A group of cities is tendering jointly for driverless, battery-powered outdoor sweepers for its car parks, school yards and park paths.
The cleansing crews are short of staff, and most of these areas can only be swept early or late in the day.

1. Sweep up leaves, paper, grit and drinks cans (66 mm across), right up to kerbs and walls, without blowing dust out.
2. Clean at least 2,000 m² an hour and work for 4 hours on a charge.
3. Have a bin of at least 55 litres gross, for up to 25 kg of litter. Crews empty it by hand, without tools.
4. Pass gates 950 mm wide. Be no longer than 1,350 mm and no higher than 1,150 mm, and weigh no more than 200 kg empty.
5. Climb and hold on ramps of 12 % with a full load, and cross lips of 20 mm from a standstill.
6. Find its own way both on open ground, with nothing nearby to measure from, and under roofs and trees.
7. Work among pedestrians: notice a person on any side and stop in time. The emergency stop follows ISO 13850. A stopped machine stays put on a ramp, yet staff can push it away when its main battery is dead.
8. Work in rain and dust, from 0 to 40 °C.
9. Wear parts are changed at the depot with hand tools only.
10. We expect to call off 200 machines a year.

Bidders should be established builders of special vehicles, with their own assembly, machining, welding and sheet-metal shops. We expect them to have regular suppliers for castings, forgings, moulded, formed and printed plastics, rubber, surface treatment, electronics and drives.

The designer's answer:

## What a shift asks of it

At 160 kg empty and 25 kg of litter, a 12 % ramp pulls back with 185 × 9.81 × 0.119 = 216 N. Rolling resistance at 2 % adds 36 N. Cleaning 2,000 m²/h over a 0.8 m swath takes 0.7 m/s; I allow 1.2 m/s, for turns and overlap. Cans need an entry well over 66 mm high, while dust needs a nearly closed chamber.

## Cans, dust and the place for the bin

| Choice | Taken | Alternative | Why it loses |
|---|---|---|---|
| Pick-up | Roller broom with a 200 W fan | Suction alone | An entry 470 × 90 mm at 20 m/s takes 0.85 m³/s; at 1 kPa that is 850 W of air power |
| Bin | Drawer above the battery | Bin low between the wheels, battery on top | 55 L on 340 × 310 mm stands 520 mm tall; 24 kg goes up 0.53 m and raises the centre of mass by 80 mm |
| Drive | Motors inside the rear wheels | Gear motors inboard | The battery is 336 mm wide, in 352 mm between the arches, at axle height |
| Front wheel | One 125 mm castor | 150 mm castor | Swung forward, it reaches 106 mm from its swivel at the height of the brooms' rims, which are 94 mm away |

Two side brooms of 420 mm sweep inward. The 250 mm roller turns the opposite way to the wheels at 450 rpm and throws litter over its top, up a chute and into the bin's mouth. The chamber's front wall ends 90 mm above the ground. A slit rubber curtain closes most of that gap, and a can pushes it aside.

The fan sits on the clean side of a 1.1 m² filter. Its 270 m³/h gives 1.4 m/s through the 430 × 124 mm mouth, enough to help leaves and paper along.

## Brooms that find the ground

Each side broom leans 15°, so that only its front and outer tips sweep. They reach 400 mm from the centreline, 85 mm beyond the body. The broom hangs on a pivoted arm that lies on a stop screw, so it can ride up over obstacles; the screw is reset as the bristles wear. An eccentric cam lifts the tips 30 mm off the ground and rests at its dead centres, where a push from a kerb can't turn it.

The roller lies on the ground with about 55 N. Its actuator acts through a slotted link, which lets it float. The arms swing far enough for a broom worn from 250 to 180 mm.

## What each drive needs

| Axis | Need | Available |
|---|---|---|
| Wheel, each | 252 N × 0.13 m / 2 = 16.4 N·m | 22 N·m, 45 peak, direct |
| Wheel brake, each | 216 N × 0.13 m / 2 = 14 N·m | 30 N·m |
| Roller | 55 N × 0.5 × 0.125 m = 3.4 N·m | 3 × 40/24 = 5 N·m |
| Roller lift | 55 N × 165/185 = 49 N | 500 N |
| Side broom | 20 N × 0.5 × 0.21 m = 2.1 N·m | 5 N·m |
| Broom lift | 65 N × 10 mm = 0.65 N·m | 3.5 N·m |

The wheels have 86 N in hand for broom drag on the ramp. Each tyre carries about 530 N, shared by two 6205 bearings. At the inner bearing's shoulder the hollow 25 mm axle sees 530 N × 34 mm = 18 N·m. A sideways skid adds up to 0.8 × 530 N × 130 mm = 55 N·m. Together that is 73 N·m / 1,383 mm³ = 53 MPa, or 60 MPa with the motor's 45 N·m. A notch factor of 2.5 makes that 150 MPa, half of C45's yield. Further out, cable hole and keyway leave about 560 mm³ for 26 N·m, or 46 MPa.

## Skin and frame for 200 a year

| Pieces | Material | Process and what it asks |
|---|---|---|
| Frame, decks, arms | S235, 3 and 5 mm | Laser, bend, weld, powder coat; weld nuts in 3 mm, threads in 5 mm |
| Hood | ASA, 3 mm | Vacuum formed on one raised tool, then routed; 1.2° draft, rounded creases |
| Turret window | PC, 2 mm | Vacuum formed |
| Wrap, flanks, tail, turret cap | ASA, 4 mm; cap 10 mm | Laser; all but the flat tail bent hot |
| Bin | HDPE, 4 mm | Rotational moulding; large radii, openings routed |
| Scanner pods, antenna well, small blocks | PA12 | Sintered; undercuts need no tool |
| Electrics panel, case, hatch, lids | Aluminium 5052 | Laser, bent where needed |
| Rims, wheel covers, broom hubs | Aluminium 6061 | Turned, anodised |
| Axles, shafts, cams | C45 | Turned, plated |
| Tyres | Natural rubber | Compression moulded, bonded |
| Skirts, gaskets | EPDM, foam | Cut from sheet |

Bought parts include the castor, brooms, motor kits, actuator, bearings, filter, blower, battery, sensors and drivers.

## Seeing and stopping

A lidar on top of the turret sees over the hood and ranges on buildings and trees. Two satellite antennas give position and heading on open ground. A depth camera looks ahead. Scanners watch all four corners; with three, the right rear one would be left to the ultrasonic sensors and the edge.

The bin hides the ground behind it from the rear scanners, so two ultrasonic sensors and a safety edge cover the tail. Backing is limited to 0.2 m/s, from which the machine stops in 0.2 m/s × 0.05 s + 8 mm = 18 mm on level ground; the edge gives 24 mm. Backing down a 12 % ramp it needs about 25 mm, or 37 mm if it rolls free until the brakes bite, so where the inertial unit reads a slope over 3 %, the controller halves the limit: 0.1 m/s takes about 16 mm even then. At 0.2 m/s a slope of 3 % takes 21 mm. I assume 50 ms from touch to full braking; at 80 ms the level stop takes all 24 mm, so this must be measured and the limits set by it.

A safety relay cuts the drives and closes the wheel brakes. One stop button is at the tail. Alone, it would send someone in front round a moving machine, so a second one sits on the hood ahead of the turret, 0.35 m behind the nose and 0.74 m up. From 1.2 m/s on dry, level ground, 60 N·m / 0.13 m = 462 N stops 185 kg in about 0.3 m, plus reaction. Down a 12 % ramp only 246 N of that is left, and it takes about 0.55 m. In the wet the tyres hold 0.4 × 1,060 N = 424 N at best, and less as braking loads the castor; the longer stops have to be worked out, and speed and scanner fields set by them. A release button opens the brakes from a small battery of their own.

## Power and cables

The battery holds 51.2 V × 50 Ah = 2,560 Wh. Roller, side brooms and wheels take 260 W / 0.75 = 350 W, the fan 200 W, the brakes 50 W, electronics and lights 116 W. At 716 W that lasts 3.6 hours. Sealed drivers stand on a panel ahead of the chute. The computer has a gasketed case with a filter fan: 40 m³/h carries off 55 W at 4 K.

Cables to the wheels and bumper run between frame and flanks, outside the dust chamber. Wheel cables pass through the 14 mm bore of each axle. Broom arms and roller have slack loops.

## Building it and keeping it running

The welded frame comes first, then wheels, roller and side broom units. Battery, electrics and the upper deck with filter box and turret follow, then panels and hood. Bumper, bin and side brooms come last.

The bin slides out after two latches are pulled. The filter comes out through a tail door with two thumb screws. With the bin out, two knurled screws free the hatch to the roller, whose half shells are held by wing screws. Four screws, two antenna plugs and the front stop's plug free the hood; with that plug out, the drives stay off.

## Against the brief

- **Litter, kerbs, dust:** to be tested. A can passes under the front wall, but then finds 12 mm between wall and roller, and must press the 80 mm bristles back by 54 mm. If it jams, the wall must move forward with the new nose.
- **2,000 m²/h:** met; 0.8 m × 1.2 m/s is 3,456 m²/h, of which 42 % may go on turns and overlap.
- **4 hours:** missed; 3.6 hours by calculation, and less in the cold. It takes a battery of well over 2,860 Wh, for which room and a few kilograms have to be found.
- **Bin:** met for 62 L gross and for emptying without tools; missed for the limit of 25 kg. Only 32 L lies below the mouth, so it reports full early. With grit it takes two people to lift. As 32 L of grit weigh about 48 kg, the runners need load cells that end sweeping at 25 kg, or at 15 kg where one person empties it. The foam seals press on the bin too, and how to weigh it in spite of them has to be worked out.
- **Size:** met; 1,010 mm high (limit 1,150) and, with the brooms raised, about 855 mm wide (950) and 1,180 mm long (1,350).
- **Mass:** met, 160 kg of the 200 allowed.
- **12 % ramp:** met for climbing and holding; grip in the wet is to be tested.
- **20 mm lips from rest:** missed. With a full bin and about 750 N on the castor, 20 mm needs 810 N and the wheels push 692 N at peak. 15 mm needs 640 N, too close to that to promise on dry ground before a test; in the wet I expect about 8 mm. Higher lips need a run-up. This is the price of brooms that meet in the middle. The castor must grow to 200 mm, which needs 750 N × 60/80 = 563 N and a longer nose, for which 170 mm is free; in the wet I expect about 13 mm, but only 9 mm if it stops with the drive wheels against the lip.
- **Finding its way:** to be tested.
- **People and ISO 13850:** to be tested. Each corner has a scanner, and a stop button is within reach from the front and from the tail. Before release, the chain from scanner to brake and the speed limits need a performance level to ISO 13849.
- **Pushing when dead:** met; 36 N moves it on the level, and 1.5 Ah / 2.1 A gives about 40 minutes of release.
- **Rain, dust, 0 to 40 °C:** to be tested.
- **Hand tools:** met for brooms, filter and skirts. The tyres are bonded to their rims, so a worn one means changing the whole wheel, whose four screws are behind the battery. Hand tools do that too, once bin, bumper, battery, hood and flank are off and the wheel's cables are unplugged.
- **200 a year:** not shown. The processes suit four machines a week, but hours in the shops and suppliers' capacity have to be worked out.

The model that follows doesn't have the load cells, the bigger battery or the bigger castor yet. Next, with all four holding up its release:

1. Make the bin weigh itself.
2. Find the energy for a full shift.
3. Redraw the nose round the bigger wheel.
4. Ask the cities whether wet lips may be taken with a run-up.

design.py (build123d, millimetres) builds the pieces and their assembly, and ends with product, the parts list, where each made piece names the folder of its shop programs. Its other words: bodies: what moves as one, the first standing still; joins: how the copies of a body hold; joints: a tree, each at 0 in the pose drawn; stops: copies that meet at the end of a range; loops: pins that close a linkage; couples: gears, screws, belts and cables; followers: pushed along until they touch; rolls: how it runs on the floor; cables: drawn only; order: each copy with the way it comes from, and how far; show: about six seconds of the product at work; along: threaded on before the wire is fixed; carries: the load of its use; yearly: how many are made in a year; spec: the ratings, loads, sizes and flows of such a product; drives: what moves each axis; tools: tool points with their payload. Part 1 of 5:

FILE: design.py
"""S7 autonomous outdoor sweeper. x runs to the robot's left, y rearward from the nose, z up from the ground."""

import math
from collections import defaultdict
from functools import cache

from build123d import *


UP, DOWN, LEFT, RIGHT, REAR, FRONT = (0, 0, 1), (0, 0, -1), (1, 0, 0), (-1, 0, 0), (0, 1, 0), (0, -1, 0)
SIDES = {"Left": 1, "Right": -1}
CUT, KEEP = Mode.SUBTRACT, Mode.INTERSECT
CLEAR = {3: 3.4, 4: 4.5, 5: 5.5, 6: 6.6, 8: 9}  # clearance holes, ISO 273 medium
WELD_NUTS = {4: (9, 3.5), 5: (10, 4), 6: (11, 5)}  # DIN 929: across flats, height; every thread over M3 in 3 mm sheet has one
NUT_HOLE = {d: d + 2.1 for d in WELD_NUTS}
THIN, SHEET, PLATE = 2, 3, 5  # sheet thicknesses; bent to an inner radius of the thickness, unless another is given
PLAY, BOND = 0.3, 0.1  # beside formed faces, and the bond line on them

# ---- Body
HALF_W, LENGTH, NOSE_R, TAIL_R = 315, 1060, 115, 8
PANEL_T, PANEL_GAP = 4, 1.5
INNER_W = HALF_W - PANEL_T
SILL_Z, NOSE_SILL_Z, SILL_STEP = 118, 168, (222, 404)
SEAM_LOW, SEAM_HIGH, SEAM_RAMP, SEAM_R = 340, 619, (238, 596), (290, 530)  # middle of the light line
LIGHT_H, LIGHT_DEEP = 8, 6
JOINT_FRONT_Y, JOINT_Z, JOINT_REAR_Y = 409, 359, 695  # the stepped joint of wrap and flank

# ---- Hood: sections of the dome fan out about an axis across the body, one row every DOME_STEP degrees
HOOD_WALL, CREASE_R = 3, 8
HOOD_DRAFT, HOOD_FLARE = 1.2, 0.45  # the side band leans in off its tool and widens to meet the rising seam
FAN_Y, FAN_Z, DOME_FIRST, DOME_STEP = 560, 200, 8, 13
DOME = [  # radius, crown 200 off centre, x of the shoulder, drop of the facet to the side band, blend of the shoulder
    (570, 0, 206, -24, 30),
    (593, 2, 209, 17, 30),
    (622, 5, 215, 44, 28),
    (618, 6, 220, 73, 20),
    (595, 6, 224, 88, 13),
    (576, 5, 230, 86, 10),
    (577, 4, 236, 87, 7),
    (599, 4, 239, 89, 6),
    (649, 4, 239, 90, 5),
    (742, 6, 242, 100, 5),
    (897, 8, 248, 124, 5),
]
RECESS_W, RECESS_H, RECESS_R, RECESS_Z, RECESS_BACK_Y = 164, 95, 42, 442, 48
CAMERA_W, CAMERA_H, CAMERA_Z, CAMERA_Y = 90, 25, 459, 54
CAMERA_SLOT, PANE, PANE_T = (84, 14, 6), (94, 24, 11), 2  # the camera looks through a slot in a shallow step; a clear pane is bonded into the step, and keeps rain and dust out
ANTENNA_D, ANTENNA_DROP, POST_D = 164, 39, 20
FRONT_ANTENNA, REAR_ANTENNA = (0, 93, 682), (0, 965, 807)  # middle of the rim
ANTENNA_THREAD, ANTENNA_PITCH, ANTENNA_GRIP = 15.875, 25.4 / 11, 18  # 5/8-11 UNC survey mount
ANTENNA_WELL_D = ANTENNA_D + 4
HOOD_STOP_ANGLE = 69  # on the dome's fan: the second stop button sits between front antenna and turret, within reach from the front
POST_BORE, POST_THREAD, POST_PITCH, POST_FOOT_Z, POST_SOLE = 7, 12, 1.75, 558, 5  # the antenna's lead runs down the post with its SMB plug of 6.4
WELL_FLOOR_Z, WELL_FLOOR_D, WELL_WALL, DRAIN_D, DRAIN_Y = 756, 132, 3, 10, 1043  # the rear antenna stands in a closed, drained cup
GUTTER, GUTTER_Z, GUTTER_Y = (22, 11), 747, (1033, 1074)  # the cup drips into a gutter through the tail panel, so that no hose ties the hood to the frame
REST_XY, PEG_L, TAIL_GAP = (293, 600), 95, 3  # a peg on each side of the hood stands in a grommet, and guides it until it is clear of the lidar; a rubber seal lies round the tail panel

# ---- Turret
TURRET_FOOT_Z, TURRET_FRONT_Y, TURRET_REAR_Y, TURRET_HALF, TURRET_R = 746, 417, 885, 105, 48
TURRET_RAKE, TURRET_DRAFT, WINDOW_T = 20.5, 5.5, 2
CAP_Z, CAP_T, CAP_FRONT_Y, CAP_KNEE_Y, CAP_END_Y = 934, 10, 481, 700, 924
CAP_SLOPE, CAP_KNEE_R, CAP_TAIL_R, CAP_SOLE_Z, CAP_HALF = 38, 205, 150, 806, (89, 102)
ROOF_Z = CAP_Z - CAP_T
LIDAR_D, LIDAR_Y, LIDAR_TOP, LIDAR_BAND = 103, 581, 1010, (29, 75)
LIDAR_HOLE_D, LIDAR_LIP = LIDAR_D + 5, (116, 5)  # the hood lifts off over the lidar; a V-ring on the lidar lies on the cap and lets it shift by 2.5
MAST_HALF, MAST_Y, MAST_L, MAST_FOOT, APRON_Y = 62, 610, 170, 140, 510
MAST_Z = ROOF_Z - WINDOW_T - 1
LED_BOARD, LED_HOLES, LED_PLUG_Y, BOARD_T, STANDOFF_H = (150, 90), (90, 78), -38.5, 1.6, 8

# ---- Corner scanners
SCANNER_D, SCANNER_H, LINER_T = 56, 38, 2
SLOT_Z, SLOT_H, SLOT_FRONT_X, SLOT_SIDE_Y, SCANNER_XY = 262, 42, 138, 278, (257, 58)
REAR_SLOT_Z, REAR_SLOT_H, REAR_SLOT_Y, REAR_SCANNER_XY = 305, 40, 908, (281, 1026)

# ---- Frame
SIDE_X, DECK_HALF, FRAME_LOW, FRAME_FRONT_Y, FRAME_REAR_Y = 247, 308, 50, 385, 1050
SIDE_OUT = SIDE_X + SHEET
FRONT_DECK_Z, UPPER_DECK_Z, ARCH_Z, TRAY_Z = 295, 618, 275, 65  # top faces
TUNNEL_Y, TUNNEL_LOW, TUNNEL_KNEE_Z = 520, 90, 300  # a can of 66 passes under the front wall
CHUTE_KNEE, CHUTE_TOP = (671, 522), 540  # the roof flattens at its end, and turns the litter in under the top edge of the hopper's mouth
BULKHEAD_Y, BULKHEAD_KNEE_Z, BULKHEAD_LEAN = 800, 205, 45
HATCH_Y, HATCH_TOP, HATCH_LAP = 700, 596, (58, 80)  # the wall between roller and hopper comes off without a tool, for a change of brooms; it laps the bulkhead so far up from its knee
KEEPER_X = 150  # its lower edge stands in two hooks, ahead of the battery's cables
RAIL_HALF, RAIL_END_Y, ARCH_END_Y = 243, 1130, 1118
UPPER_HALF, UPPER_FRONT_Y, UPPER_LIP = 280, 515, 16
ARCH_X = 176
GROMMETS = {"Grommet 25": (21, 25, SHEET), "Grommet 20": (16, 20, SHEET), "Grommet 12": (9, 12, SHEET), "Long grommet 12": (9, 12, PLATE), "Deck plug": (0, 20, SHEET)}  # bore, hole, sheet
FRONT_WAY, REAR_WAY, BOX_WAYS, BATTERY_WAY = (130, 70), (110, 478), [(130, 712), (160, 712)], (784, 257)  # for cables: x and y in the front deck, x and z in the filter box, y and z in the right side plate
BRACKET_REACH, BRACKET_L = 19, 50  # panel bracket: from its screw to the panel, and along the panel
OUTRIGGERS = {"wrap": [(665, 290)], "flank": [(580, 470), (760, 200)]}  # y, top face
PRESS, WHEEL_PRESS = 0.02, 0.04  # off the bore of a bearing seat: N7, and P7 with a C4 bearing where the outer ring turns in warm aluminium (still 0.01 tight at 65 C)
WASHER_D, WASHER_T = 25, 1.5
SKIRT_T, SKIRT_LOW, SKIRT_TOP, SKIRT_SCREW_Z, STRIP_W = 3, 2, 70, 60, 20  # the skirts hang below the sill, to keep the suction
FLAP_T, FLAP_LOW, FLAP_SLITS = 1.5, 10, 11  # the front skirt is a thin curtain of fingers: leaves go under it, cans push it aside
SWITCH_L, LIFT_SWITCH_REACH = 35, 2.8  # the lift's switch is screwed in to 1.2 from its arm
SENSOR_D, SENSOR_L = 18, 40  # the hopper's two sensors, M18 x 1

# ---- Tail bumper: backing and pivoting are limited to 0.2 m/s at the tail, from which the robot stops in 18, and to 0.1 on slopes over 3 %
BUMPER_HALF, BUMPER_Z, BUMPER_FLANGE_X = 240, (110, 212), 206
EDGE_SIZE, EDGE_Z = 35, 132  # the safety edge stands 28 proud of all else, and gives 24
SONAR, SONAR_X, SONAR_Z = (26, 52, 18), 222, 182  # their fields meet 160 behind the bumper, and take in both rear corners

# ---- Wheels: in-wheel motors; z of the wheel's own frame runs outward from WHEEL_X
WHEEL_D, AXLE_Y, WHEEL_X = 260, 945, 185
RIM_D, COVER_D, COVER_PCD, COVER_SCREWS = 236, 240, 226, 12
RIM_Z, COVER_T, TYRE_EDGE, DISH_D, DISH_H = (21, 89), 6, 9, 208, 3
ROTOR_D, STATOR_D, STATOR_BORE, STACK_Z = 216, 200, 160, (32, 62)
WHEEL_BEARING, WHEEL_BEARING_Z, SEAL = (25, 52, 15), (21, 75), (30, 47, 7)  # 6205 and DIN 3760
AXLE_FLANGE_D, AXLE_FLANGE_Z, AXLE_PCD, AXLE_BORE = 72, (-4, 12), 54, 14
BOSS_D, WEB_Z, BRAKE_D, BRAKE_PCD = 66, (48, 54), 140, 110
DISC_Z, DISC_PCD, DISC_SCREWS, DISC_SUNK = (RIM_Z[0] + 2, RIM_Z[0] + 6), 90, 6, 0.5  # the brake's disc is screwed to the inner cover, with the heads sunk below its face
WHEEL_KEY, WHEEL_KEY_Z = (8, 7, 20), 61  # DIN 6885 A
SHIM = (25, 35, 0.5)  # DIN 988, picked from 0.2 to 0.8: the inner one sets the brake's gap to 0.3, the outer one takes up the end play

# ---- Castor
CASTOR_Y, CASTOR_D, CASTOR_W, CASTOR_H, CASTOR_TRAIL = 410, 125, 37, 155, 38
CASTOR_PLATE, CASTOR_HOLES, CASTOR_SEAT = (85, 100), (60, 80), (98, 116)
MEMBER_Y, MEMBER_LOW = 397, (160, 220)  # a cross member carries the castor's load from each cheek to a side plate; its lower edge at the cheek and at the plate
LIFT_WAY = (125, 276)  # x and z of the lift motor's lead, through the cross member

# ---- Side brushes; the brush's own frame stands on the middle of its rim
BRUSH_D, BRUSH_X, BRUSH_Y, BRUSH_H, BRUSH_DISC_D, BRUSH_TUFTS = 420, 211, 200, 92, 156, 120
BRUSH_TILT, BRUSH_DROP, BRUSH_LIFT = 15, 2.3, 4.9  # as drawn the tips just clear the ground; the stop screw, set for a new broom, lets them 13 down, and the cam lifts them 30
BRUSH_SPLAY = 25  # the arms point outward, so that each broom leans 14 forward and 6 to the kerb, and sweeps out to x = 400
BRUSH_Z = 1 + BRUSH_D / 2 * math.sin(math.radians(BRUSH_TILT))
ARM_Z, ARM_HALF, ARM_PIVOT, ARM_GAP = 134, 38, (200, 158), 4
CAM_Y, CAM_D, CAM_THROW, CAM_L, CAM_START, CAM_PHASE = 100, 36, 10, 21, 8, 100  # the phase counts from the cam's lowest; it rests only at its dead centres, where a kerb can't turn it
STOP_X, STOP_Y, STOP_LUG, STOP_LUG_Z, STOP_SCREW_L = 28, 154, (24, 20, 10), 125, 40  # at work the screw is the arm's down stop; as the broom wears, three turns of it let the tips down from 13 to 38
BRUSH_PCD, GEARMOTOR_PCD, BRUSH_SHAFT, PIVOT_D = 66, 44, 12, 12
BRUSH_BRACKET_Y, BRUSH_BRACKET_LOW = (241, 376), 168
LEG_X = ARM_HALF + ARM_GAP
LEG_OUT = LEG_X + PLATE

# ---- Roller; places are y, z
ROLLER_D, ROLLER_L, ROLLER, ROLLER_PIVOT = 250, 470, (660, 126), (495, 150)
ROLLER_DROP, ROLLER_LIFT = 13.8, 11.2  # 39 down, for a broom worn to 180, and 32 up; at work the roller lies on the ground by its weight, about 55 N, and floats
ROLLER_ARM_X, ROLLER_BEARING, ROLLER_BEARING_X, HOUSING_PCD = 252, (17, 40, 12), 255, 61  # 6203
ROLLER_SHAFT_D, SHELL_SCREWS, SHELL_SEAT_R, CROSS_SHAFT_D, CROSS_FLAT = 20, (-150, 150), 42, 20, 6
CROSS_PLAY = 0.08  # off the cross shaft, in its bushes as pressed
BELT_PITCH, BELT_TEETH, BELT_W, PULLEY_TEETH, PULLEY_BORES = 5, 120, 15, (24, 40), (12, 15)  # HTD 5M
BELT_SPAN, BELT_RISE, PULLEY_X, PULLEY_L = 219.6, 28, 272, 28
ROLLER_MOTOR = (ROLLER[0] - BELT_SPAN * math.cos(math.radians(BELT_RISE)), ROLLER[1] + BELT_SPAN * math.sin(math.radians(BELT_RISE)))
ROLLER_MOTOR_D, ROLLER_MOTOR_PCD, GUARD_POST = 62, 52, 45
ACTUATOR_X, ACTUATOR_SHUT, ACTUATOR_STROKE, ACTUATOR_OUT, HORN = 276.6, 185, 80, 37, (557, 335)
LINK_BAR, LINK_REACH, LINK_END, LINK_SLOT = 20, 70, 15, 9  # the actuator only lifts: the arm's pin floats in a block in the link's slot, whose end is the down stop; the controller feeds it down as the broom wears
BLOCK_L, BLOCK_PLAY, FLOAT = 15, 0.4, 45
ANCHOR = (HORN[0] - LINK_REACH - ACTUATOR_SHUT - ACTUATOR_OUT, HORN[1])
KEYWAY = {4: 1.8, 5: 2.3, 8: 3.3}  # DIN 6885, depth in the hub

# ---- Hopper, filter and blower
HOPPER_Y, HOPPER_Z, HOPPER_HALF, HOPPER_WALL, HOPPER_R = (711, 1118), (279, 604), 243.5, 4, 14
HOPPER_CHIN, HOPPER_RAMP = 35, (32, 18)  # lead-ins at its front: onto the runners, and under seal and latch pins
KEEL_HALF, KEEL_Y, KEEL_Z = 150, (842, 1092), 226
GRIP, GRIP_AT, GRIP_DEEP = (124, 48), (920, 535), 28  # a pocket for a hand in each side, over the centre of mass
BEAD_R, BEAD_DEEP, BEAD_Z = 40, 5, 370
MOUTH_W, MOUTH_H, MOUTH_Z, MOUTH_FOAM = 430, 124, 498, 12  # soft foam in a gap of 8: about 80 N
TOP_W, TOP_Y, TOP_LEAD, TOP_FOAM = 370, (768, 1040), 3, 15  # the open top, to empty it; its chamfer leads in under soft foam in a gap of 11, which still lies on a hopper 1% low
VENT_W, VENT_L, VENT_Y, GASKET_W = 340, 164, 956, 14
RUNNER_D, RUNNER_W, RUNNERS_Y = 50, 16, (830, 965, 1105)
LATCH_X, LATCH_Y, LATCH_BOSS_H, LATCH_THREAD = 220, 1085, 20, 16  # beside the tracks of the open top and the filter door
LATCH_PIN_D, LATCH_BITE, LATCH_TRAVEL, LATCH_HOLE_D = 8, 12, 20, 11
OUT_STOP = 210  # the right latch has no rest position, and drops into a second hole when the hopper is so far out that both side grips are free
GUIDE_X, GUIDE_Y, GUIDE_H = 205, (880, 1100), 8  # two bars under the deck keep its front down on the runners, and off the seal
TAG, TAG_AT, TAG_PITCH = (34, 14, 4.4), (892, BEAD_Z + 30), 20  # the safety switch's coded tag lies in the bead of the left wall
HANDLE_Z, HANDLE_SPAN, HANDLE_SUNK, HANDLE_BAND = 500, 150, 16, 90  # it stands in a groove right across the rear wall
FILTER_W, FILTER_L, FILTER_H, FILTER_RIM, PLEATS = 370, 200, 62, 12, 60
FILTER_GRIP, FILTER_GRIP_LIP = (110, 26, 42), 16  # a pocket for four fingers in its rear rim, behind a lip; it slides on the gasket's film with about 50 N
FILTER_GAP, FILTER_FOAM, SHAKER_POST = 8, 12, 45  # the filter lies on soft foam under a frame on rubber buffers, and is shaken with it: 100 N on 2.7 kg, nearly 4 g
BOX_HALF, BOX_Y, BOX_TOP, BOX_FLANGE = 236, (790, LENGTH - PANEL_T), 734, 19
DOOR_HALF, DOOR_TOP, DOOR_FOAM, DOOR_TABS = 187, 692, 6, (-120, 120)  # the opening through which the filter is drawn out at the tail
LID_GAP, LID_FOAM = WELD_NUTS[4][1], 5  # the lid is drawn down onto its nuts, and squeezes the foam 30%
LID_Z = BOX_TOP + LID_GAP + SHEET
BLOWER_Z, BLOWER_D, BLOWER_DEEP, VOLUTE_AT, INLET_D = 684, 160, 86, (-8, 18), 76
GUARD_PITCH, GUARD_BARS = 14, 5  # bars left across the inlet keep fingers from the impeller while the filter is out
PIPE_D, PIPE_WALL, PIPE_R, PIPE_START, PIPE_X, PIPE_END_Y, CLIP_T = 63.5, 1.2, 63.5, (-95, 740, 656), -274, 1054, 1.5  # a stock exhaust bend of 2 1/2 inches

# ---- Electrics
BATTERY, BATTERY_Y, BATTERY_PLUGS = (336, 280, 155), 968, {"power": -50, "data": -10}  # low between the wheels, where it loads the tyres
POWER_PANEL_Y, POWER_PANEL_Z = 560, (408, 606)
CASE_HALF, CASE_Y, CASE_TOP, BUFFER_H = 160, (150, 450), 415, 20
CASE_Z = FRONT_DECK_Z + BUFFER_H
ENTRY_Z, ENTRY_PITCH = 388, 15
ENTRY_D = {"front": (5, 4, 4, 3, 4, 4, 5), "rear": (6, 4, 5, 4, 4, 3.5, 4, 4, 3.5, 3.5, 7, 4, 3, 6, 5, 3, 6, 4)}  # each cable out of the case, and the rubber hole that grips it
VEHICLE_BOARD, VEHICLE_HOLES, VEHICLE_XY = (160, 100), (150, 90), (-55, 368)
TERMINAL_Y, SUPPLY_X, BRIDGE_X, OUTPUT_X = 40, (-59, 61), (-19, 1, 21), {"LIGHT_LINE": -39, "SHAKER": 41}  # middles of the vehicle board's plugs
PLUG_Y, INPUT_X, DISPLAY_X, CAN_XY = -42, (-55, -41, -27, -13, 1), (19, 36, 53), (70, -25)
TOWER_TOP, CASE_FOAM = 490, 3
VENT_SIZE, VENT_BORE, CASE_VENTS, PUCK_XY = 104, 76, {"Case fan": (-50, 235), "Case outlet": (-50, 372)}, (90, 365)  # 40 m3/h of filtered air carry off 55 W at 4 K
MODULES = {  # length, width, height; x and z on the power panel, or x and y in the case or on the upper deck
    "Fuse holder": ((104, 50, 40), (-178, 570)),
    "Contactor": ((116, 60, 55), (-62, 565)),
    "Safety relay": ((100, 70, 45), (50, 568)),
    "Converter 24 V": ((124, 70, 35), (168, 560)),
    "Wheel driver": ((160, 90, 35), (150, 458)),
    "Brush driver": ((100, 70, 30), (12, 458)),
    "Converter 12 V": ((74, 70, 30), (-82, 458)),
    "Roller driver": ((110, 80, 35), (-178, 458)),
    "Brake supply": ((110, 80, 45), (200, 660)),
    "Brake terminal": ((80, 50, 30), (-200, 600)),
    "Computer": ((170, 110, 40), (-50, 235)),
    "Satellite receiver": ((90, 70, 26), (90, 235)),
    "Router": ((96, 100, 28), (85, 365)),
}
IN_CASE, ON_DECK = ("Computer", "Satellite receiver", "Router"), ("Brake supply", "Brake terminal")
ON_PANEL = [name for name in MODULES if name not in IN_CASE + ON_DECK]
TAIL_PARTS = {"stop": (-120, 770), "key": (120, 770), "speaker": (272, 655), "socket": (190, 770), "release": (-190, 770)}  # x, z


# ---- Helpers
def at(x, y, z, up=UP, along=None):
    """A place with its z along up."""
    return Plane((x, y, z), x_dir=along or (REAR if up[0] else LEFT), z_dir=up).location


def ring(count, d, z, up=UP, first=0):
    """Places on a bolt circle about z."""
    return [Rot(Z=first + 360 * k / count) * at(d / 2, 0, z, up) for k in range(count)]


def outline(points):
    """A flat face; a third number rounds that corner."""
    corners = [Vector(*p[:2]) for p in points]
    turning = sum(a.cross(b).Z for a, b in zip(corners, corners[1:] + corners[:1]))
    face = Face(Wire.make_polygon(corners if turning > 0 else corners[::-1]))
    for corner, p in zip(corners, points):
        if p[2:] and p[2]:
            face = face.fillet_2d(p[2], [face.vertices().sort_by_distance(corner)[0]])
    return face


def both_sides(points):
    """The outline of which points are the half at positive x."""
    return outline([*points, *((-p[0], *p[1:]) for p in points[::-1])])


def panel(u0, u1, v0, v1, r=0):
    return outline([(u0, v0, r), (u1, v0, r), (u1, v1, r), (u0, v1, r)])


def oblong(w, h, r, u=0, v=0):
    return panel(u - w / 2, u + w / 2, v - h / 2, v + h / 2, r)


def disc(d, u=0, v=0):
    return Pos(u, v) * Face(Wire.make_circle(d / 2))


def link(a, ra, b, rb):
    """Two circles and the tangents between them."""
    a, b = Vector(*a), Vector(*b)
    way = (b - a).normalized()
    lean = math.degrees(math.acos((ra - rb) / (b - a).length))
    m, n = way.rotate(Axis.Z, lean), way.rotate(Axis.Z, -lean)
    return Face(Wire([Edge.make_three_point_arc(a + m * ra, a - way * ra, a + n * ra), Edge.make_line(a + n * ra, b + n * rb),
                      Edge.make_three_point_arc(b + n * rb, b + way * rb, b + m * rb), Edge.make_line(b + m * rb, a + m * ra)]))


def folded(points, t, radii=None):
    """The section of a bent sheet: one face runs through points, and the sheet lies on its left."""
    near = [Vector(*p) for p in points]
    ways = [(b - a).normalized() for a, b in zip(near, near[1:])]
    lefts = [Vector(-w.Y, w.X) for w in ways]
    far = [p + (m + n) * (t / (1 + m.dot(n))) for p, m, n in zip(near, lefts[:1] + lefts, lefts + lefts[-1:])]
    bends = [(r + t, r) if a.cross(b).Z > 0 else (r, r + t) for a, b, r in zip(ways, ways[1:], radii or [t] * len(ways))]
    bends = [(0, 0), *bends, (0, 0)]
    return outline([(p.X, p.Y, r[0]) for p, r in zip(near, bends)] + [(p.X, p.Y, r[1]) for p, r in zip(far, bends)][::-1])


def prism(axis, face, start, end, mode=Mode.ADD):
    """Extrudes a face, drawn in the two other coordinates, from start to end along x, y or z."""
    plane, way = {"x": (Plane.YZ.offset(start), LEFT), "y": (Plane.XZ.offset(-start), REAR), "z": (Plane.XY.offset(start), UP)}[axis]
    extrude(plane * face, amount=abs(end - start), dir=Vector(way) * math.copysign(1, end - start), mode=mode)


def chamfered(profile):
    """The corners of a profile (r, z); a third number chamfers that corner."""
    corners, points = [Vector(*p[:2]) for p in profile], []
    for k, p in enumerate(profile):
        ends = (corners[k - 1], corners[(k + 1) % len(corners)]) if p[2:] else ()
        points += [corners[k] + (end - corners[k]).normalized() * p[2] for end in ends] or [corners[k]]
    return [(p.X, p.Y) for p in points]


def turned(profile, mode=Mode.ADD):
    revolve(Plane.XZ * outline(chamfered(profile)), Axis.Z, mode=mode)


def holes(seats, d, depth=12, start=0):
    """A hole under each seat, from start below it."""
    with Locations(*(seat * Pos(Z=-start) for seat in seats)):
        Cylinder(d / 2, depth, align=(Align.CENTER, Align.CENTER, Align.MAX), mode=CUT)


def hexagon(across):
    return outline([tuple(Vector(across / math.sqrt(3), 0).rotate(Axis.Z, 60 * k))[:2] for k in range(6)])


def sleeve(bore, d, z0, z1):
    return [(bore / 2, z0), (d / 2, z0), (d / 2, z1), (bore / 2, z1)]


def spun(profile):
    with BuildPart() as part:
        turned(profile)
    return part.part


def tan(degrees):
    return math.tan(math.radians(degrees))


# ---- Frames of the units, and the seats of their screws (under the head, z out of the work)
BRUSH_FRAME = Pos(0, BRUSH_Y, BRUSH_Z) * Rot(X=BRUSH_TILT)
_, PIVOT_Y, PIVOT_Z = (BRUSH_FRAME * Pos(0, *ARM_PIVOT)).position
BRUSH_UNITS = {s: Pos(s * BRUSH_X, BRUSH_Y) * Rot(Z=s * BRUSH_SPLAY) * Pos(0, -BRUSH_Y) for s in SIDES.values()}
_, WORM_Y, WORM_Z = (BRUSH_FRAME * Pos(0, CAM_Y, ARM_Z - CAM_D / 2 + CAM_THROW * math.cos(math.radians(CAM_PHASE)))).position
WORM_HOLES = [(x, y) for x in (-35, 13) for y in (-15, 15)]
_, *SENSOR_YZ = (BRUSH_FRAME * Pos(0, CAM_Y, ARM_PIVOT[1] + 13)).position  # the arm's edge covers it when raised
BRUSH_BRACKET_SEATS = [at(x, y, FRONT_DECK_Z) for x in (-24, 24) for y in (BRUSH_BRACKET_Y[0] + 15, BRUSH_BRACKET_Y[1] - 15)]
GEARMOTOR_SEATS = ring(4, GEARMOTOR_PCD, ARM_Z - SHEET, DOWN, 45)
BRUSH_SEATS = ring(3, BRUSH_PCD, BRUSH_H - 12, DOWN, 60)
HUB_SCREW = at(16, 0, ARM_Z - 19, LEFT)
STOP_TIP_Z = ARM_Z - (ARM_PIVOT[0] - STOP_Y + 3.4) * tan(BRUSH_DROP)  # the front edge of the screw's tip meets the arm

WHEEL_FRAMES = {side: at(s * WHEEL_X, AXLE_Y, WHEEL_D / 2, (s, 0, 0), DOWN) for side, s in SIDES.items()}
AXLE_SEATS = ring(4, AXLE_PCD, AXLE_FLANGE_Z[0] - PLATE, DOWN, 45)
INNER_COVER_SEATS = ring(COVER_SCREWS, COVER_PCD, RIM_Z[0] - COVER_T, DOWN)
OUTER_COVER_SEATS = ring(COVER_SCREWS, COVER_PCD, RIM_Z[1] + COVER_T)
BRAKE_SEATS = ring(3, BRAKE_PCD, WEB_Z[1])
DISC_SEATS = ring(DISC_SCREWS, DISC_PCD, DISC_Z[1] - DISC_SUNK)
READER_SEATS = [at(0, y, WEB_Z[1] + SHEET) for y in (58, 68)]
CASTOR_SEATS = [at(i * CASTOR_HOLES[0] / 2, CASTOR_Y + j * CASTOR_HOLES[1] / 2, CASTOR_H + PLATE) for i in (1, -1) for j in (1, -1)]
MEMBER_FRAMES, MEMBER_WAY = [at(0, MEMBER_Y, 0, UP, (s, 0, 0)) for s in SIDES.values()], at(LIFT_WAY[0], SHEET / 2, LIFT_WAY[1], REAR)

HOUSING_FRAMES = {side: at(s * ROLLER_ARM_X, *ROLLER, (s, 0, 0), UP) for side, s in SIDES.items()}
HOUSING_SEATS = ring(3, HOUSING_PCD, 2 * PLATE)
SHELL_SEATS = [at(SHELL_SEAT_R, 0, z, LEFT) for z in SHELL_SCREWS]
BELT_WAY = (0, math.cos(math.radians(BELT_RISE)), -math.sin(math.radians(BELT_RISE)))
DRIVE_FRAME = at(-ROLLER_ARM_X, *ROLLER_MOTOR, RIGHT, BELT_WAY)  # on the motor's flange, x toward the roller
ROLLER_MOTOR_SEATS = ring(4, ROLLER_MOTOR_PCD, PLATE, UP, 45)
GUARD_POSTS = [at(x, 0, PLATE) for x in (60, 155)]
HORN_SEAT, ANCHOR_SEAT = (at(-ROLLER_ARM_X - PLATE, *p, RIGHT) for p in (HORN, ANCHOR))

SKIRT_GRIP = SKIRT_T + THIN
SIDE_SKIRT_L, END_SKIRT_L = BULKHEAD_Y - TUNNEL_Y - 12, 2 * SIDE_X - 10
SIDE_SKIRT_HOLES, END_SKIRT_HOLES = (-115, -65, 65, 115), (-220, -110, 110, 220)
SIDE_SKIRTS = {side: at(s * SIDE_X, (TUNNEL_Y + BULKHEAD_Y) / 2, SKIRT_SCREW_Z, (-s, 0, 0), (0, -s, 0)) for side, s in SIDES.items()}  # inside the plates: the roller's arms swing down outside
END_SKIRTS = [at(0, TUNNEL_Y, TUNNEL_LOW + STRIP_W / 2, FRONT), at(0, BULKHEAD_Y, SKIRT_SCREW_Z, FRONT)]
LEAN_FRAME = at(0, BULKHEAD_Y, BULKHEAD_KNEE_Z) * Rot(X=BULKHEAD_LEAN - 90)  # on the front face of the bulkhead's leaning part; its y runs down to the knee
HATCH_TOP_SEATS = [at(x, HATCH_Y + SHEET, HATCH_TOP - 11, REAR) for x in (-200, 200)]
RUNNER_SEATS = [at(ARCH_X, y, HOPPER_Z[0] - RUNNER_D / 2, RIGHT) for y in RUNNERS_Y]
BUMPER_SEATS = [at(BUMPER_FLANGE_X - 11, ARCH_END_Y + PLATE, z, REAR) for z in (165, 200)]
EDGE_FRAME, EDGE_SEATS, EDGE_LEAD_X = at(0, ARCH_END_Y + PLATE, EDGE_Z, REAR), [at(x, 0, -PLATE, DOWN) for x in (-150, 0, 150)], 228
SONAR_FRAMES, SONAR_SEATS = [at(s * SONAR_X, ARCH_END_Y + PLATE, SONAR_Z, REAR) for s in SIDES.values()], [at(0, s * (SONAR[1] / 2 - 5), THIN) for s in (1, -1)]


def skirt_seats(skirt, places):
    return [skirt * Pos(u, 0, SKIRT_GRIP) for u in places]


def bracket_at(s, y, z):
    return at(s * (INNER_W - BRACKET_REACH), y, z, UP, (s, 0, 0))


DECK_BRACKETS = [*(at(s * 100, PANEL_T + BRACKET_REACH, FRONT_DECK_Z, UP, FRONT) for s in (1, -1)), *(bracket_at(s, 215, FRONT_DECK_Z) for s in (1, -1))]
ARCH_BRACKET = (850, ARCH_Z)
FLANK_SEATS = [at(282, LENGTH, z, REAR) for z in (375, 565)]
POD_BOSSES = [(170, 32), (256, 97), (277, 180)]
REAR_POD_SEATS = [at(266, y, ARCH_Z + SHEET) for y in (902, 936)]
POST_HOLE, POST_HOLE_D = Pos(0, FRONT_ANTENNA[1], 611) * Rot(X=7) * Pos(Z=25), 24  # leans, to leave no feather edge on the slope
SCANNER_SCREWS = (-18, 18)
BRAKE_LEAD = at(-BRAKE_PCD / 2, 18, WEB_Z[1])
FOOT_SEATS = [at(x, 28, FRONT_DECK_Z - SHEET, DOWN) for x in (-45, 45)]
TOWER_Y = CAMERA_Y + CAMERA_H
TOWER_SEATS = [at(x, y, FRONT_DECK_Z + SHEET) for x in (-42, 42) for y in (100, 124)]
CAMERA_SEATS = [at(x, TOWER_Y + SHEET, CAMERA_Z, REAR) for x in (-22.5, 22.5)]
BUFFER_XY = [(x, y) for x in (-146, 146) for y in (CASE_Y[0] + 40, CASE_Y[1] - 40)]
CASE_SEATS = [at(x, y, CASE_TOP + THIN) for x in (-130, 130) for y in (CASE_Y[0] + 16, CASE_Y[1] - 16)]
VENT_SEATS = [at(i * (VENT_SIZE / 2 - 5), j * (VENT_SIZE / 2 - 5), THIN) for i in (1, -1) for j in (1, -1)]
VENT_FRAMES = {name: at(*xy, CASE_TOP + THIN) for name, xy in CASE_VENTS.items()}
PUCK_FRAME, PUCK_SEATS = at(*PUCK_XY, CASE_TOP + THIN), [at(x, 0, THIN) for x in (-46, 46)]
BATTERY_SEATS = [at(x, BATTERY_Y + j * (BATTERY[1] / 2 + 9), TRAY_Z + 4) for x in (-130, 130) for j in (1, -1)]
POWER_PANEL_SEATS = [at(SIDE_OUT, POWER_PANEL_Y + 20, z, LEFT) for z in (430, 580)]
UPPER_DECK_SEATS = [at(268, y, UPPER_DECK_Z) for y in (570, 715, 865, 1010)]
MAST_SEATS = [at(MAST_FOOT - 14, MAST_Y + y, UPPER_DECK_Z + SHEET) for y in (-60, 60)]
LIDAR_SEATS = [Pos(0, LIDAR_Y) * seat for seat in ring(4, 76, MAST_Z - SHEET, DOWN, 45)]
FILTER_Z = UPPER_DECK_Z + FILTER_GAP
SHAKER_Z = FILTER_Z + FILTER_H + SHEET
CLAMP_SEATS = [at(s * (FILTER_W / 2 + 11), VENT_Y + y, SHAKER_Z) for s in (1, -1) for y in (-70, 70)]
SHAKER_SEATS = [at(x, VENT_Y + y, SHAKER_Z + SHEET) for x in (-22, 22) for y in (-28, 28)]
LID_SEATS = [at(x, y, LID_Z) for x in (-200, -70, 70, 200) for y in (BOX_Y[0] + 13, BOX_Y[1] - 13)]
BLOWER_SEATS = [at(x, BOX_Y[0] - SHEET, z, FRONT) for x, z in ((100, 660), (100, 718), (-100, 700), (-100, 718))]
CLIP_SEAT = at(-165, PIPE_START[1] - 46, UPPER_DECK_Z + CLIP_T)
TAIL_SEATS = [at(x, LENGTH, z, REAR) for x in (-224, 224) for z in (655, 716)]  # the tail panel stays on the frame, with its plugs
DOOR_SEATS = [at(x, LENGTH + SHEET, 716, REAR) for x in (-150, 150)]
HOOD_SEATS = [at(s * 297, LENGTH, 692, REAR) for s in SIDES.values()]
HANDLE_Y = HOPPER_Y[1] - HANDLE_SUNK
HANDLE_SEATS = [at(x, HANDLE_Y + 6, HANDLE_Z, REAR) for x in (-HANDLE_SPAN / 2, HANDLE_SPAN / 2)]
LATCH_HOLES = [at(s * LATCH_X, LATCH_Y + (LATCH_HOLE_D - LATCH_PIN_D) / 2 - 0.1, HOPPER_Z[1]) for s in (1, -1)]  # drilled from the top face; the gasket pushes their front edges onto the pins
STOP_HOLE = Pos(Y=-OUT_STOP) * LATCH_HOLES[1]
TAG_FRAME = at(HOPPER_HALF - TAG[2], *TAG_AT, LEFT)
TAG_SEATS = [at(s * TAG_PITCH / 2, 0, 2) for s in (1, -1)]
LID_NUTS = [at(seat.position.X, seat.position.Y - BOX_Y[0], BOX_TOP) for seat in LID_SEATS if seat.position.Y < VENT_Y]  # on a wall of the box
HOPPER_SWITCH, LEVEL_SWITCH = at(SIDE_X, *TAG_AT, RIGHT), at(BOX_WAYS[1][0], 820, UPPER_DECK_Z - SHEET, DOWN)
RAKE_WAY = (0, -math.cos(math.radians(TURRET_RAKE)), math.sin(math.radians(TURRET_RAKE)))
FRONT_LED_FRAME = at(0, APRON_Y, MAST_Z, RAKE_WAY) * Pos(0, -85)  # on the sheet's face, behind the middle of the board
SIDE_LED_FRAME = at(MAST_HALF, MAST_Y, 845, LEFT)
VEHICLE_FRAME = at(*VEHICLE_XY, CASE_Z + SHEET)


def mirrored(seats):
    """The same seats on the right side."""
    return [at(-p.X, p.Y, p.Z, (-w.X, w.Y, w.Z)) for p, w in ((s.position, s.z_axis.direction) for s in seats)]


def board_posts(frame, spacing, z=0):
    return [frame * Pos(i * spacing[0] / 2, j * spacing[1] / 2, z) for i in (1, -1) for j in (1, -1)]


def module_frame(name):
    u, v = MODULES[name][1]
    return at(u, v, CASE_Z + SHEET) if name in IN_CASE else at(u, v, UPPER_DECK_Z, UP, REAR) if name in ON_DECK else at(u, POWER_PANEL_Y, v, FRONT)


def module_seats(name):
    length, width, _ = MODULES[name][0]
    return [Pos(i * (length / 2 - 6), y, THIN) for i in (1, -1) for y in ((10 - width / 2, width / 2 - 10) if width >= 80 else (0,))]


def module_screw(name):
    return 4 if name in ON_PANEL else 3


def entry_x(wall, k):
    return (k - (len(ENTRY_D[wall]) - 1) / 2) * ENTRY_PITCH


# ---- Covers
@cache
def dome_bends():
    """Second differences of a natural spline through the dome's rows."""
    bends = [[0] * 5 for _ in DOME]
    for _ in range(30):
        for i in range(1, len(DOME) - 1):
            bends[i] = [(6 * (a - 2 * b + c) - p - q) / 4 for a, b, c, p, q in zip(*DOME[i - 1:i + 2], bends[i - 1], bends[i + 1])]
    return bends


def dome_point(angle, x):
    """A crowned deck that blends into the shoulder facet, which is full at the nose and hollow along the back."""
    i, t = divmod((angle - DOME_FIRST) / DOME_STEP, 1)
    i, s = int(i), 1 - t
    r, crown, shoulder, drop, blend = (s * a + t * b + ((s**3 - s) * p + (t**3 - t) * q) / 6 for a, b, p, q in zip(*DOME[i:i + 2], *dome_bends()[i:i + 2]))
    facet = sum(blend * math.log1p(math.exp((side * x - shoulder) / blend)) for side in (1, -1)) / (HALF_W - shoulder)
    hollow = 0.3 * math.tanh((angle - 40) / 18)
    r -= crown * (x / 200) ** 2 + drop * facet * (1 + hollow * (1 - facet))
    return Vector(x, FAN_Y - r * math.cos(math.radians(angle)), FAN_Z + r * math.sin(math.radians(angle)))


_, HOOD_STOP_RUN, HOOD_STOP_RISE = dome_point(HOOD_STOP_ANGLE + 1, 0) - dome_point(HOOD_STOP_ANGLE - 1, 0)
HOOD_STOP = at(*dome_point(HOOD_STOP_ANGLE, 0), (0, -HOOD_STOP_RISE, HOOD_STOP_RUN))


def dome(inset):
    def point(angle, x):
        normal = (dome_point(angle, x + 0.1) - dome_point(angle, x - 0.1)).cross(dome_point(angle + 0.01, x) - dome_point(angle - 0.01, x))
        return dome_point(angle, x) - normal.normalized() * inset

    half = [50, 100, 140, 170, 190, 205, 217, 228, 238, 248, 260, 275, 300, 330]
    across = [*(-x for x in half[::-1]), 0, *half]
    return Shell.make_loft([Wire([Edge.make_spline([point(angle, x) for x in across], parameters=across)]) for angle in range(9, 138, 4)]).face()


@cache
def hood_body(inset):
    """The dome on its drafted side band; set in by a wall it is the room inside, and runs on past the open ends."""
    floor, rear = SEAM_LOW - 30 - 3 * inset, LENGTH + 6 * inset
    edge = inset + (floor - SEAM_LOW - 15) * tan(HOOD_DRAFT)
    wide = HALF_W - edge - NOSE_R * tan(HOOD_FLARE)
    plan = both_sides([(wide, edge, NOSE_R - edge), (wide + (rear + 20) * tan(HOOD_FLARE), rear + 20)])
    band = Solid.extrude_taper(Pos(Z=floor) * plan, (0, 0, 830 - floor), HOOD_DRAFT).split(Plane.XZ.offset(-rear), keep=Keep.TOP)
    body = min(band.split(dome(inset), keep=Keep.BOTH), key=lambda half: half.center().Z)
    top = max(body.faces().filter_by(GeomType.BSPLINE), key=lambda face: face.area)
    return body.fillet(CREASE_R - inset, [edge for edge in top.edges() if edge.center().Y < LENGTH - 1])


@cache
def nose_room():
    """The room behind the nose, less a bond line."""
    return Pos(Y=BOND) * (hood_body(HOOD_WALL) & Pos(-110, -10, SEAM_LOW) * Solid.make_box(220, 80, 180)).solid()


def below_seam(rise):
    """Seen from the side: all that lies under the light line's middle, raised by rise."""
    return outline([(-50, 0), (LENGTH + 50, 0), (LENGTH + 50, SEAM_HIGH + rise), (SEAM_RAMP[1], SEAM_HIGH + rise, SEAM_R[1]),
                    (SEAM_RAMP[0], SEAM_LOW + rise, SEAM_R[0]), (-50, SEAM_LOW + rise)])


def body_plan(inset, rear):
    return both_sides([(HALF_W - inset, inset, NOSE_R - inset), (HALF_W - inset, rear)])


def turret_opening():
    """2 to 3 clear of the window, for the bead."""
    return both_sides([(TURRET_HALF + 1.5, TURRET_FRONT_Y + 1, TURRET_R + 2), (TURRET_HALF - 1.5, 560), (TURRET_HALF - 3, 859, 6)])


def recess_mouth():
    return oblong(RECESS_W, RECESS_H, RECESS_R, 0, RECESS_Z)


def pane_outline(grow):
    w, h, r = PANE
    return oblong(w + 2 * grow, h + 2 * grow, r + grow, 0, CAMERA_Z)


def make_hood():
    with BuildPart() as hood:
        add(hood_body(0))
        add(hood_body(HOOD_WALL), mode=CUT)
        prism("x", below_seam(LIGHT_H / 2 + PLAY), -HALF_W - 20, HALF_W + 20, CUT)
        prism("y", recess_mouth(), -10, RECESS_BACK_Y, CUT)
        prism("z", turret_opening(), 700, 850, CUT)
        holes([POST_HOLE], POST_HOLE_D, 50)
        holes([HOOD_STOP], 22.3, 12, -5)
        holes([at(*REAR_ANTENNA) * Pos(Z=20)], ANTENNA_WELL_D, 50)
    return hood.part


def light_line(plan):
    """One run on each lower panel, so that it comes off with it."""
    with BuildPart() as strip:
        prism("z", (body_plan(0, LENGTH - TAIL_R) - body_plan(LIGHT_DEEP, LENGTH)) & plan, SEAM_LOW - LIGHT_H, SEAM_HIGH + LIGHT_H)
        prism("x", below_seam(LIGHT_H / 2) - below_seam(-LIGHT_H / 2), -HALF_W - 5, HALF_W + 5, KEEP)
    return strip.part


def make_front_light_line():
    return light_line(panel(-HALF_W - 5, HALF_W + 5, -5, JOINT_FRONT_Y - PLAY))


def make_left_light_line():
    return light_line(panel(0, HALF_W + 5, JOINT_FRONT_Y + PLAY, LENGTH))


def make_right_light_line():
    return mirror(make_left_light_line(), Plane.YZ)


def wrap_region(grow):
    """Seen from the side: what lies ahead of the stepped joint."""
    return outline([(-60, 0), (JOINT_REAR_Y + grow, 0), (JOINT_REAR_Y + grow, JOINT_Z + grow), (JOINT_FRONT_Y + grow, JOINT_Z + grow), (JOINT_FRONT_Y + grow, 700), (-60, 700)])


def slot_end(tip, full, far):
    """A scanner slot seen square on: half an ellipse from its tip to its full height, then straight on."""
    oval = Pos(full, SLOT_Z) * Face(Wire([Edge.make_ellipse(abs(tip - full), SLOT_H / 2)]))
    return oval + panel(full, far, SLOT_Z - SLOT_H / 2, SLOT_Z + SLOT_H / 2)


def make_front_wrap():
    sill = outline([(-50, 0), (-50, NOSE_SILL_Z), (SILL_STEP[0], NOSE_SILL_Z, 250), (SILL_STEP[1], SILL_Z, 20), (LENGTH, SILL_Z), (LENGTH, 0)])
    side_view = (below_seam(-LIGHT_H / 2) & wrap_region(-PANEL_GAP / 2)) - sill
    with BuildPart() as wrap:
        prism("z", folded([(-HALF_W, JOINT_REAR_Y), (-HALF_W, 0), (HALF_W, 0), (HALF_W, JOINT_REAR_Y)], PANEL_T, [NOSE_R - PANEL_T] * 2), SILL_Z - 5, SEAM_HIGH)
        prism("x", side_view, -HALF_W - 5, HALF_W + 5, KEEP)
        for s in (1, -1):
            prism("y", slot_end(s * SLOT_FRONT_X, s * (SLOT_FRONT_X + 55), s * (HALF_W + 5)), -5, NOSE_R, CUT)
            prism("x", slot_end(SLOT_SIDE_Y, SLOT_SIDE_Y - 90, NOSE_R - 20), s * (INNER_W - 20), s * (HALF_W + 5), CUT)
    return wrap.part


def make_left_flank():
    side_view = below_seam(-LIGHT_H / 2) - wrap_region(PANEL_GAP / 2)
    with BuildPart() as part:
        prism("z", folded([(HALF_W, JOINT_FRONT_Y), (HALF_W, LENGTH), (SIDE_OUT - 1, LENGTH)], PANEL_T, [TAIL_R - PANEL_T]), SILL_Z, SEAM_HIGH)
        prism("x", side_view, SIDE_X - 5, HALF_W + 5, KEEP)
        prism("y", panel(SIDE_X - 20, 286, 90, ARCH_Z - 8, 6), LENGTH - 10, LENGTH + 5, CUT)  # room for the wheel
        holes(FLANK_SEATS, CLEAR[6])
        low, high = REAR_SLOT_Z - REAR_SLOT_H / 2, REAR_SLOT_Z + REAR_SLOT_H / 2
        prism("x", panel(REAR_SLOT_Y, LENGTH + 50, low, high, REAR_SLOT_H / 2 - 1), SIDE_OUT + 14, HALF_W + 5, CUT)
    return part.part


def make_right_flank():
    return mirror(make_left_flank(), Plane.YZ)


def tail_outline(gap):
    """The room inside the hood at its rear edge, less a gap."""
    section = Plane.XZ.offset(PANEL_T / 2 - LENGTH)
    return section.to_local_coords((hood_body(HOOD_WALL + gap) & section * panel(-400, 400, SEAM_HIGH + LIGHT_H / 2, 900)).face())


def door_opening(grow):
    """Seen from behind; it is open to the deck."""
    return panel(-DOOR_HALF - grow, DOOR_HALF + grow, UPPER_DECK_Z - 20, DOOR_TOP + grow, 3)


def gutter_section(grow):
    return oblong(GUTTER[0] + 2 * grow, GUTTER[1] + 2 * grow, 3 + grow, 0, GUTTER_Z)


def make_gutter():
    (front, rear), wall, face = GUTTER_Y, 1.5, LENGTH - PANEL_T
    with BuildPart() as gutter:
        prism("y", gutter_section(0), front, rear)
        prism("y", panel(-22, 22, GUTTER_Z - GUTTER[1] / 2, GUTTER_Z + 20, 3), face - 2, face)  # bonded to the panel
        prism("y", gutter_section(-wall), front + wall, rear, CUT)
        prism("z", panel(wall - GUTTER[0] / 2, GUTTER[0] / 2 - wall, front + wall, face - 2), GUTTER_Z, GUTTER_Z + GUTTER[1], CUT)
    return gutter.part


def make_tail_panel():
    with BuildPart() as tail:
        prism("y", tail_outline(TAIL_GAP), LENGTH - PANEL_T, LENGTH)
        prism("y", door_opening(GASKET_W), LENGTH - PANEL_T, LENGTH, CUT)
        holes([*TAIL_SEATS, *DOOR_SEATS, *HOOD_SEATS], CLEAR[6])
        holes([at(x, LENGTH, z, REAR) for name, (x, z) in TAIL_PARTS.items() if name != "speaker"], 22.3)  # IEC 60947-5-1 panel holes
        speaker = at(TAIL_PARTS["speaker"][0], LENGTH, TAIL_PARTS["speaker"][1], REAR)
        holes([speaker, *(speaker * seat for seat in ring(6, 20, 0) + ring(12, 38, 0))], 5)
        for rise, wide in ((-22.5, 44), (-7.5, 60), (7.5, 60), (22.5, 44)):  # exhaust grille
            prism("y", oblong(wide, 11, 4, PIPE_X, PIPE_START[2] + rise), LENGTH - 10, LENGTH, CUT)
        prism("y", gutter_section(PLAY), LENGTH - 10, LENGTH, CUT)
    return tail.part


def make_tail_seal():  # drawn as squeezed by the hood
    with BuildPart() as seal:
        prism("y", tail_outline(BOND) - tail_outline(TAIL_GAP), LENGTH - PANEL_T, LENGTH)
    return seal.part


def hood_room(x, y, z, away):
    """The room inside the hood between these limits, moved away from its wall."""
    return Pos(Vector(away)) * (hood_body(HOOD_WALL) & Pos(x[0], y[0], z[0]) * Solid.make_box(*(high - low for low, high in (x, y, z)))).solid()

def make_left_hood_rest():
    (x, y), sole = REST_XY, UPPER_DECK_Z + 1.5
    with BuildPart() as rest:
        prism("x", panel(y - 30, y + 30, sole + 3, sole + 43, 5), HALF_W - 8, HALF_W)
        prism("y", outline([(x - 3, sole + 3), (HALF_W, sole + 3), (HALF_W, sole + 40), (x - 3, sole + 12)]), y - 3, y + 3)
        with Locations((x, y, sole)):
            add(spun([(0, 14), (7, 14), (7, 0), (4.5, 0), (4.5, -8), (3.5, 8 - PEG_L), (2, -PEG_L), (0, -PEG_L)]))
        add(hood_room((270, 330), (y - 40, y + 40), (sole - PEG_L - 10, 670), (-BOND, 0, 0)), mode=KEEP)
    return rest.part


def make_right_hood_rest():
    return mirror(make_left_hood_rest(), Plane.YZ)


def make_left_hood_block():
    (x, _, z), rear = HOOD_SEATS[0].position, LENGTH - PANEL_T
    with BuildPart() as block:
        prism("x", panel(rear - 50, rear, z - 22, z + 8, 3), HALF_W - 7, HALF_W + 5)
        prism("y", link((x, z), 7, (HALF_W, z), 7), rear - 16, rear)
        add(hood_room((270, 330), (rear - 60, rear + 2), (z - 30, z + 12), (-BOND, 0, 0)), mode=KEEP)
        holes(HOOD_SEATS[:1], 6, 11, PANEL_T)  # for a heat-set insert M5
    return block.part


def make_right_hood_block():
    return mirror(make_left_hood_block(), Plane.YZ)


def make_antenna_boss():
    """Bonded under the nose; the front antenna stays on the hood when this comes off."""
    x, y, _ = FRONT_ANTENNA
    room = hood_room((-45, 45), (y - 45, y + 45), (530, 660), (0, 0, -BOND))
    with BuildPart() as boss:
        prism("z", disc(64, x, y), 545, 655)
        add(Pos(0, 2, -3) * room, mode=CUT)  # leaves the flange
        prism("z", disc(POST_D + 10, x, y), POST_FOOT_Z - POST_SOLE, 655)
        add(room, mode=KEEP)
        prism("z", disc(POST_D + 0.4, x, y), POST_FOOT_Z, 655, CUT)
        holes([at(x, y, POST_FOOT_Z)], POST_THREAD + 1)
    return boss.part


def make_antenna_well():
    x, y, z = REAR_ANTENNA
    r, floor_r, seat, knee = ANTENNA_WELL_D / 2, WELL_FLOOR_D / 2, z - ANTENNA_DROP, z - 10
    room = hood_room((-110, 110), (y - 110, LENGTH), (WELL_FLOOR_Z - 20, 830), (0, 0, -BOND))
    with BuildPart() as well:
        prism("z", disc(ANTENNA_WELL_D + 24, x, y) & panel(-110, 110, 0, LENGTH - PANEL_T - 2), z - 20, z + 10)
        add(Pos(Z=-WELL_WALL) * room, mode=CUT)  # leaves the flange that is bonded to the hood
        with Locations((x, y)):
            add(spun([(0, WELL_FLOOR_Z - WELL_WALL), (floor_r + 2, WELL_FLOOR_Z - WELL_WALL), (r + WELL_WALL, knee), (r + WELL_WALL, z + 10), (0, z + 10)]))
        prism("y", disc(DRAIN_D, x, WELL_FLOOR_Z + 2.5), y + floor_r - 8, DRAIN_Y)
        prism("z", disc(DRAIN_D + 1, x, DRAIN_Y), GUTTER_Z + 2, WELL_FLOOR_Z + 9)  # spout
        add(room, mode=KEEP)
        with Locations((x, y)):
            add(spun([(0, seat), (25, seat), (27, WELL_FLOOR_Z), (floor_r, WELL_FLOOR_Z), (r, knee), (r, z + 20), (0, z + 20)]), mode=CUT)
        prism("z", disc(44, x, y), WELL_FLOOR_Z - WELL_WALL, seat - POST_SOLE, CUT)  # for the screw's head
        prism("y", disc(DRAIN_D - 4, x, WELL_FLOOR_Z + 2.5), y + floor_r - 6, DRAIN_Y, CUT)
        prism("z", disc(DRAIN_D - 3, x, DRAIN_Y), GUTTER_Z, WELL_FLOOR_Z + 6.5, CUT)
        holes([at(x, y, seat)], 16.5)
    return well.part


def make_panel_bracket():
    with BuildPart() as bracket:
        prism("y", folded([(-11, 0), (BRACKET_REACH, 0), (BRACKET_REACH, 30)], THIN), -BRACKET_L / 2, BRACKET_L / 2)
        holes([at(0, 0, THIN)], CLEAR[6])
    return bracket.part


def make_hood_foot():
    with BuildPart() as foot:
        prism("x", panel(0, 11, SEAM_LOW + 12, SEAM_LOW + 36), -60, 60)
        add(nose_room(), mode=KEEP)
        for seat in FOOT_SEATS:
            x, y, _ = seat.position
            prism("x", outline([(9, SEAM_LOW + 33), (9, SEAM_LOW), (y - 6, FRONT_DECK_Z), (y + 4, FRONT_DECK_Z), (y + 4, FRONT_DECK_Z + 18), (15, SEAM_LOW + 33)]), x - 2.5, x + 2.5)
            prism("z", disc(14, x, y), FRONT_DECK_Z, FRONT_DECK_Z + 14)
        holes(FOOT_SEATS, 6, 11, SHEET)  # for heat-set inserts M5
    return foot.part


def make_camera_recess():
    def section(y, w, h, r, z):
        return Plane.XZ.offset(-y) * oblong(w, h, r, 0, z)

    def cup(wall, back):
        return [section(2, RECESS_W + 2 * wall, RECESS_H + 3 + 2 * wall, RECESS_R + wall, RECESS_Z - 1), section(back, RECESS_W - 8 + 2 * wall, 62 + 2 * wall, 28 + wall, CAMERA_Z - 3)]

    with BuildPart() as recess:
        prism("y", oblong(RECESS_W + 20, RECESS_H + 20, RECESS_R + 10, 0, RECESS_Z), -5, RECESS_BACK_Y - 8)
        add(Pos(Y=LINER_T) * nose_room(), mode=CUT)  # leaves the flange that is bonded to the hood
        loft(cup(LINER_T, RECESS_BACK_Y + PANE_T + LINER_T), ruled=True)
        add(nose_room(), mode=KEEP)
        loft(cup(0, RECESS_BACK_Y), ruled=True, mode=CUT)
        prism("y", oblong(*CAMERA_SLOT, 0, CAMERA_Z), RECESS_BACK_Y - 1, CAMERA_Y, CUT)
        prism("y", pane_outline(PLAY), RECESS_BACK_Y - 1, RECESS_BACK_Y + PANE_T, CUT)
    return recess.part


def make_camera_pane():
    with BuildPart() as pane:
        prism("y", pane_outline(0), RECESS_BACK_Y, RECESS_BACK_Y + PANE_T)
    return pane.part


def scoop(start, end, z, height, outward, wall, mode):
    """A level, round-backed groove whose back runs from start through end, grown by wall."""
    way = (Vector(*end) - Vector(*start)).normalized()
    plane = Plane(Vector(*start, z) - way * 20, x_dir=Vector(way.Y, -way.X) * outward, z_dir=way)
    extrude(plane * link((height / 2, 0), height / 2 + wall, (150, 0), height / 2 + wall), amount=(Vector(*end) - Vector(*start)).length + 100, dir=way, mode=mode)


def niche(centre, outward, z, height, wall, mode):
    """The room for a scanner, open to its corner, grown by wall."""
    r = SCANNER_D / 2 + 1 + wall
    prism("z", link(centre, r, (centre[0] + 60, centre[1] + 60 * outward), r), z - height / 2 - wall, z + height / 2 + wall, mode)


def make_left_pod():
    def hollow(wall, mode):
        scoop((SLOT_FRONT_X, 0), SCANNER_XY, SLOT_Z, SLOT_H, 1, wall, mode)
        scoop((HALF_W, SLOT_SIDE_Y), SCANNER_XY, SLOT_Z, SLOT_H, -1, wall, mode)
        niche(SCANNER_XY, -1, SLOT_Z, SLOT_H, wall, mode)

    x, y = SCANNER_XY
    floor, top, inset = SLOT_Z - SLOT_H / 2, FRONT_DECK_Z - SHEET, PANEL_T + PLAY
    with BuildPart() as pod:
        hollow(LINER_T, Mode.ADD)
        prism("z", body_plan(0, LENGTH) - body_plan(inset + LINER_T, LENGTH + 1), floor - 3, floor + SLOT_H + 3)  # facing behind the wrap's slot
        for boss, (u, v) in zip(POD_BOSSES, ((16, -14), (22, -4), (24, -4))):
            prism("z", disc(10, *boss), top - 15, top)
            prism("z", link(boss, 1.2, (boss[0] + u, boss[1] + v), 1.2), top - 24, top - 2)
        prism("z", body_plan(inset, LENGTH) & panel(SLOT_FRONT_X - 6, HALF_W, 0, SLOT_SIDE_Y + 6), floor - 10, top, KEEP)
        hollow(0, CUT)
        holes([at(*boss, top) for boss in POD_BOSSES], 3.2, 13)
        holes([at(x + u, y, floor) for u in SCANNER_SCREWS], CLEAR[3])
        holes([at(x, y, floor)], 10)
    return pod.part


def make_right_pod():
    return mirror(make_left_pod(), Plane.YZ)


def make_left_rear_pod():
    def hollow(wall, mode):
        scoop((HALF_W, REAR_SLOT_Y - 4), (SIDE_OUT + 14, 1000), REAR_SLOT_Z, REAR_SLOT_H, 1, wall, mode)
        niche(REAR_SCANNER_XY, 1, REAR_SLOT_Z, REAR_SLOT_H, wall, mode)

    x, y = REAR_SCANNER_XY
    floor, side, rear = REAR_SLOT_Z - REAR_SLOT_H / 2, INNER_W - PLAY, LENGTH - PANEL_T - PLAY
    with BuildPart() as pod:
        hollow(LINER_T, Mode.ADD)
        prism("z", panel(side - LINER_T, side, 894, rear - 12), ARCH_Z, floor + REAR_SLOT_H + 3)  # facing behind the flank's slot
        prism("z", panel(SIDE_OUT + 8, side, 894, 946), ARCH_Z, ARCH_Z + SHEET)
        prism("z", outline([(SIDE_OUT + 6, 894), (side, 894), (side, rear, TAIL_R - PANEL_T), (SIDE_OUT + 6, rear)]), ARCH_Z, floor + REAR_SLOT_H + 5, KEEP)
        hollow(0, CUT)
        holes(REAR_POD_SEATS, CLEAR[5], 6)
        holes([at(x, y + u, floor) for u in SCANNER_SCREWS], CLEAR[3])
        holes([at(x, y, floor)], 10)
    return pod.part


def make_right_rear_pod():
    return mirror(make_left_rear_pod(), Plane.YZ)
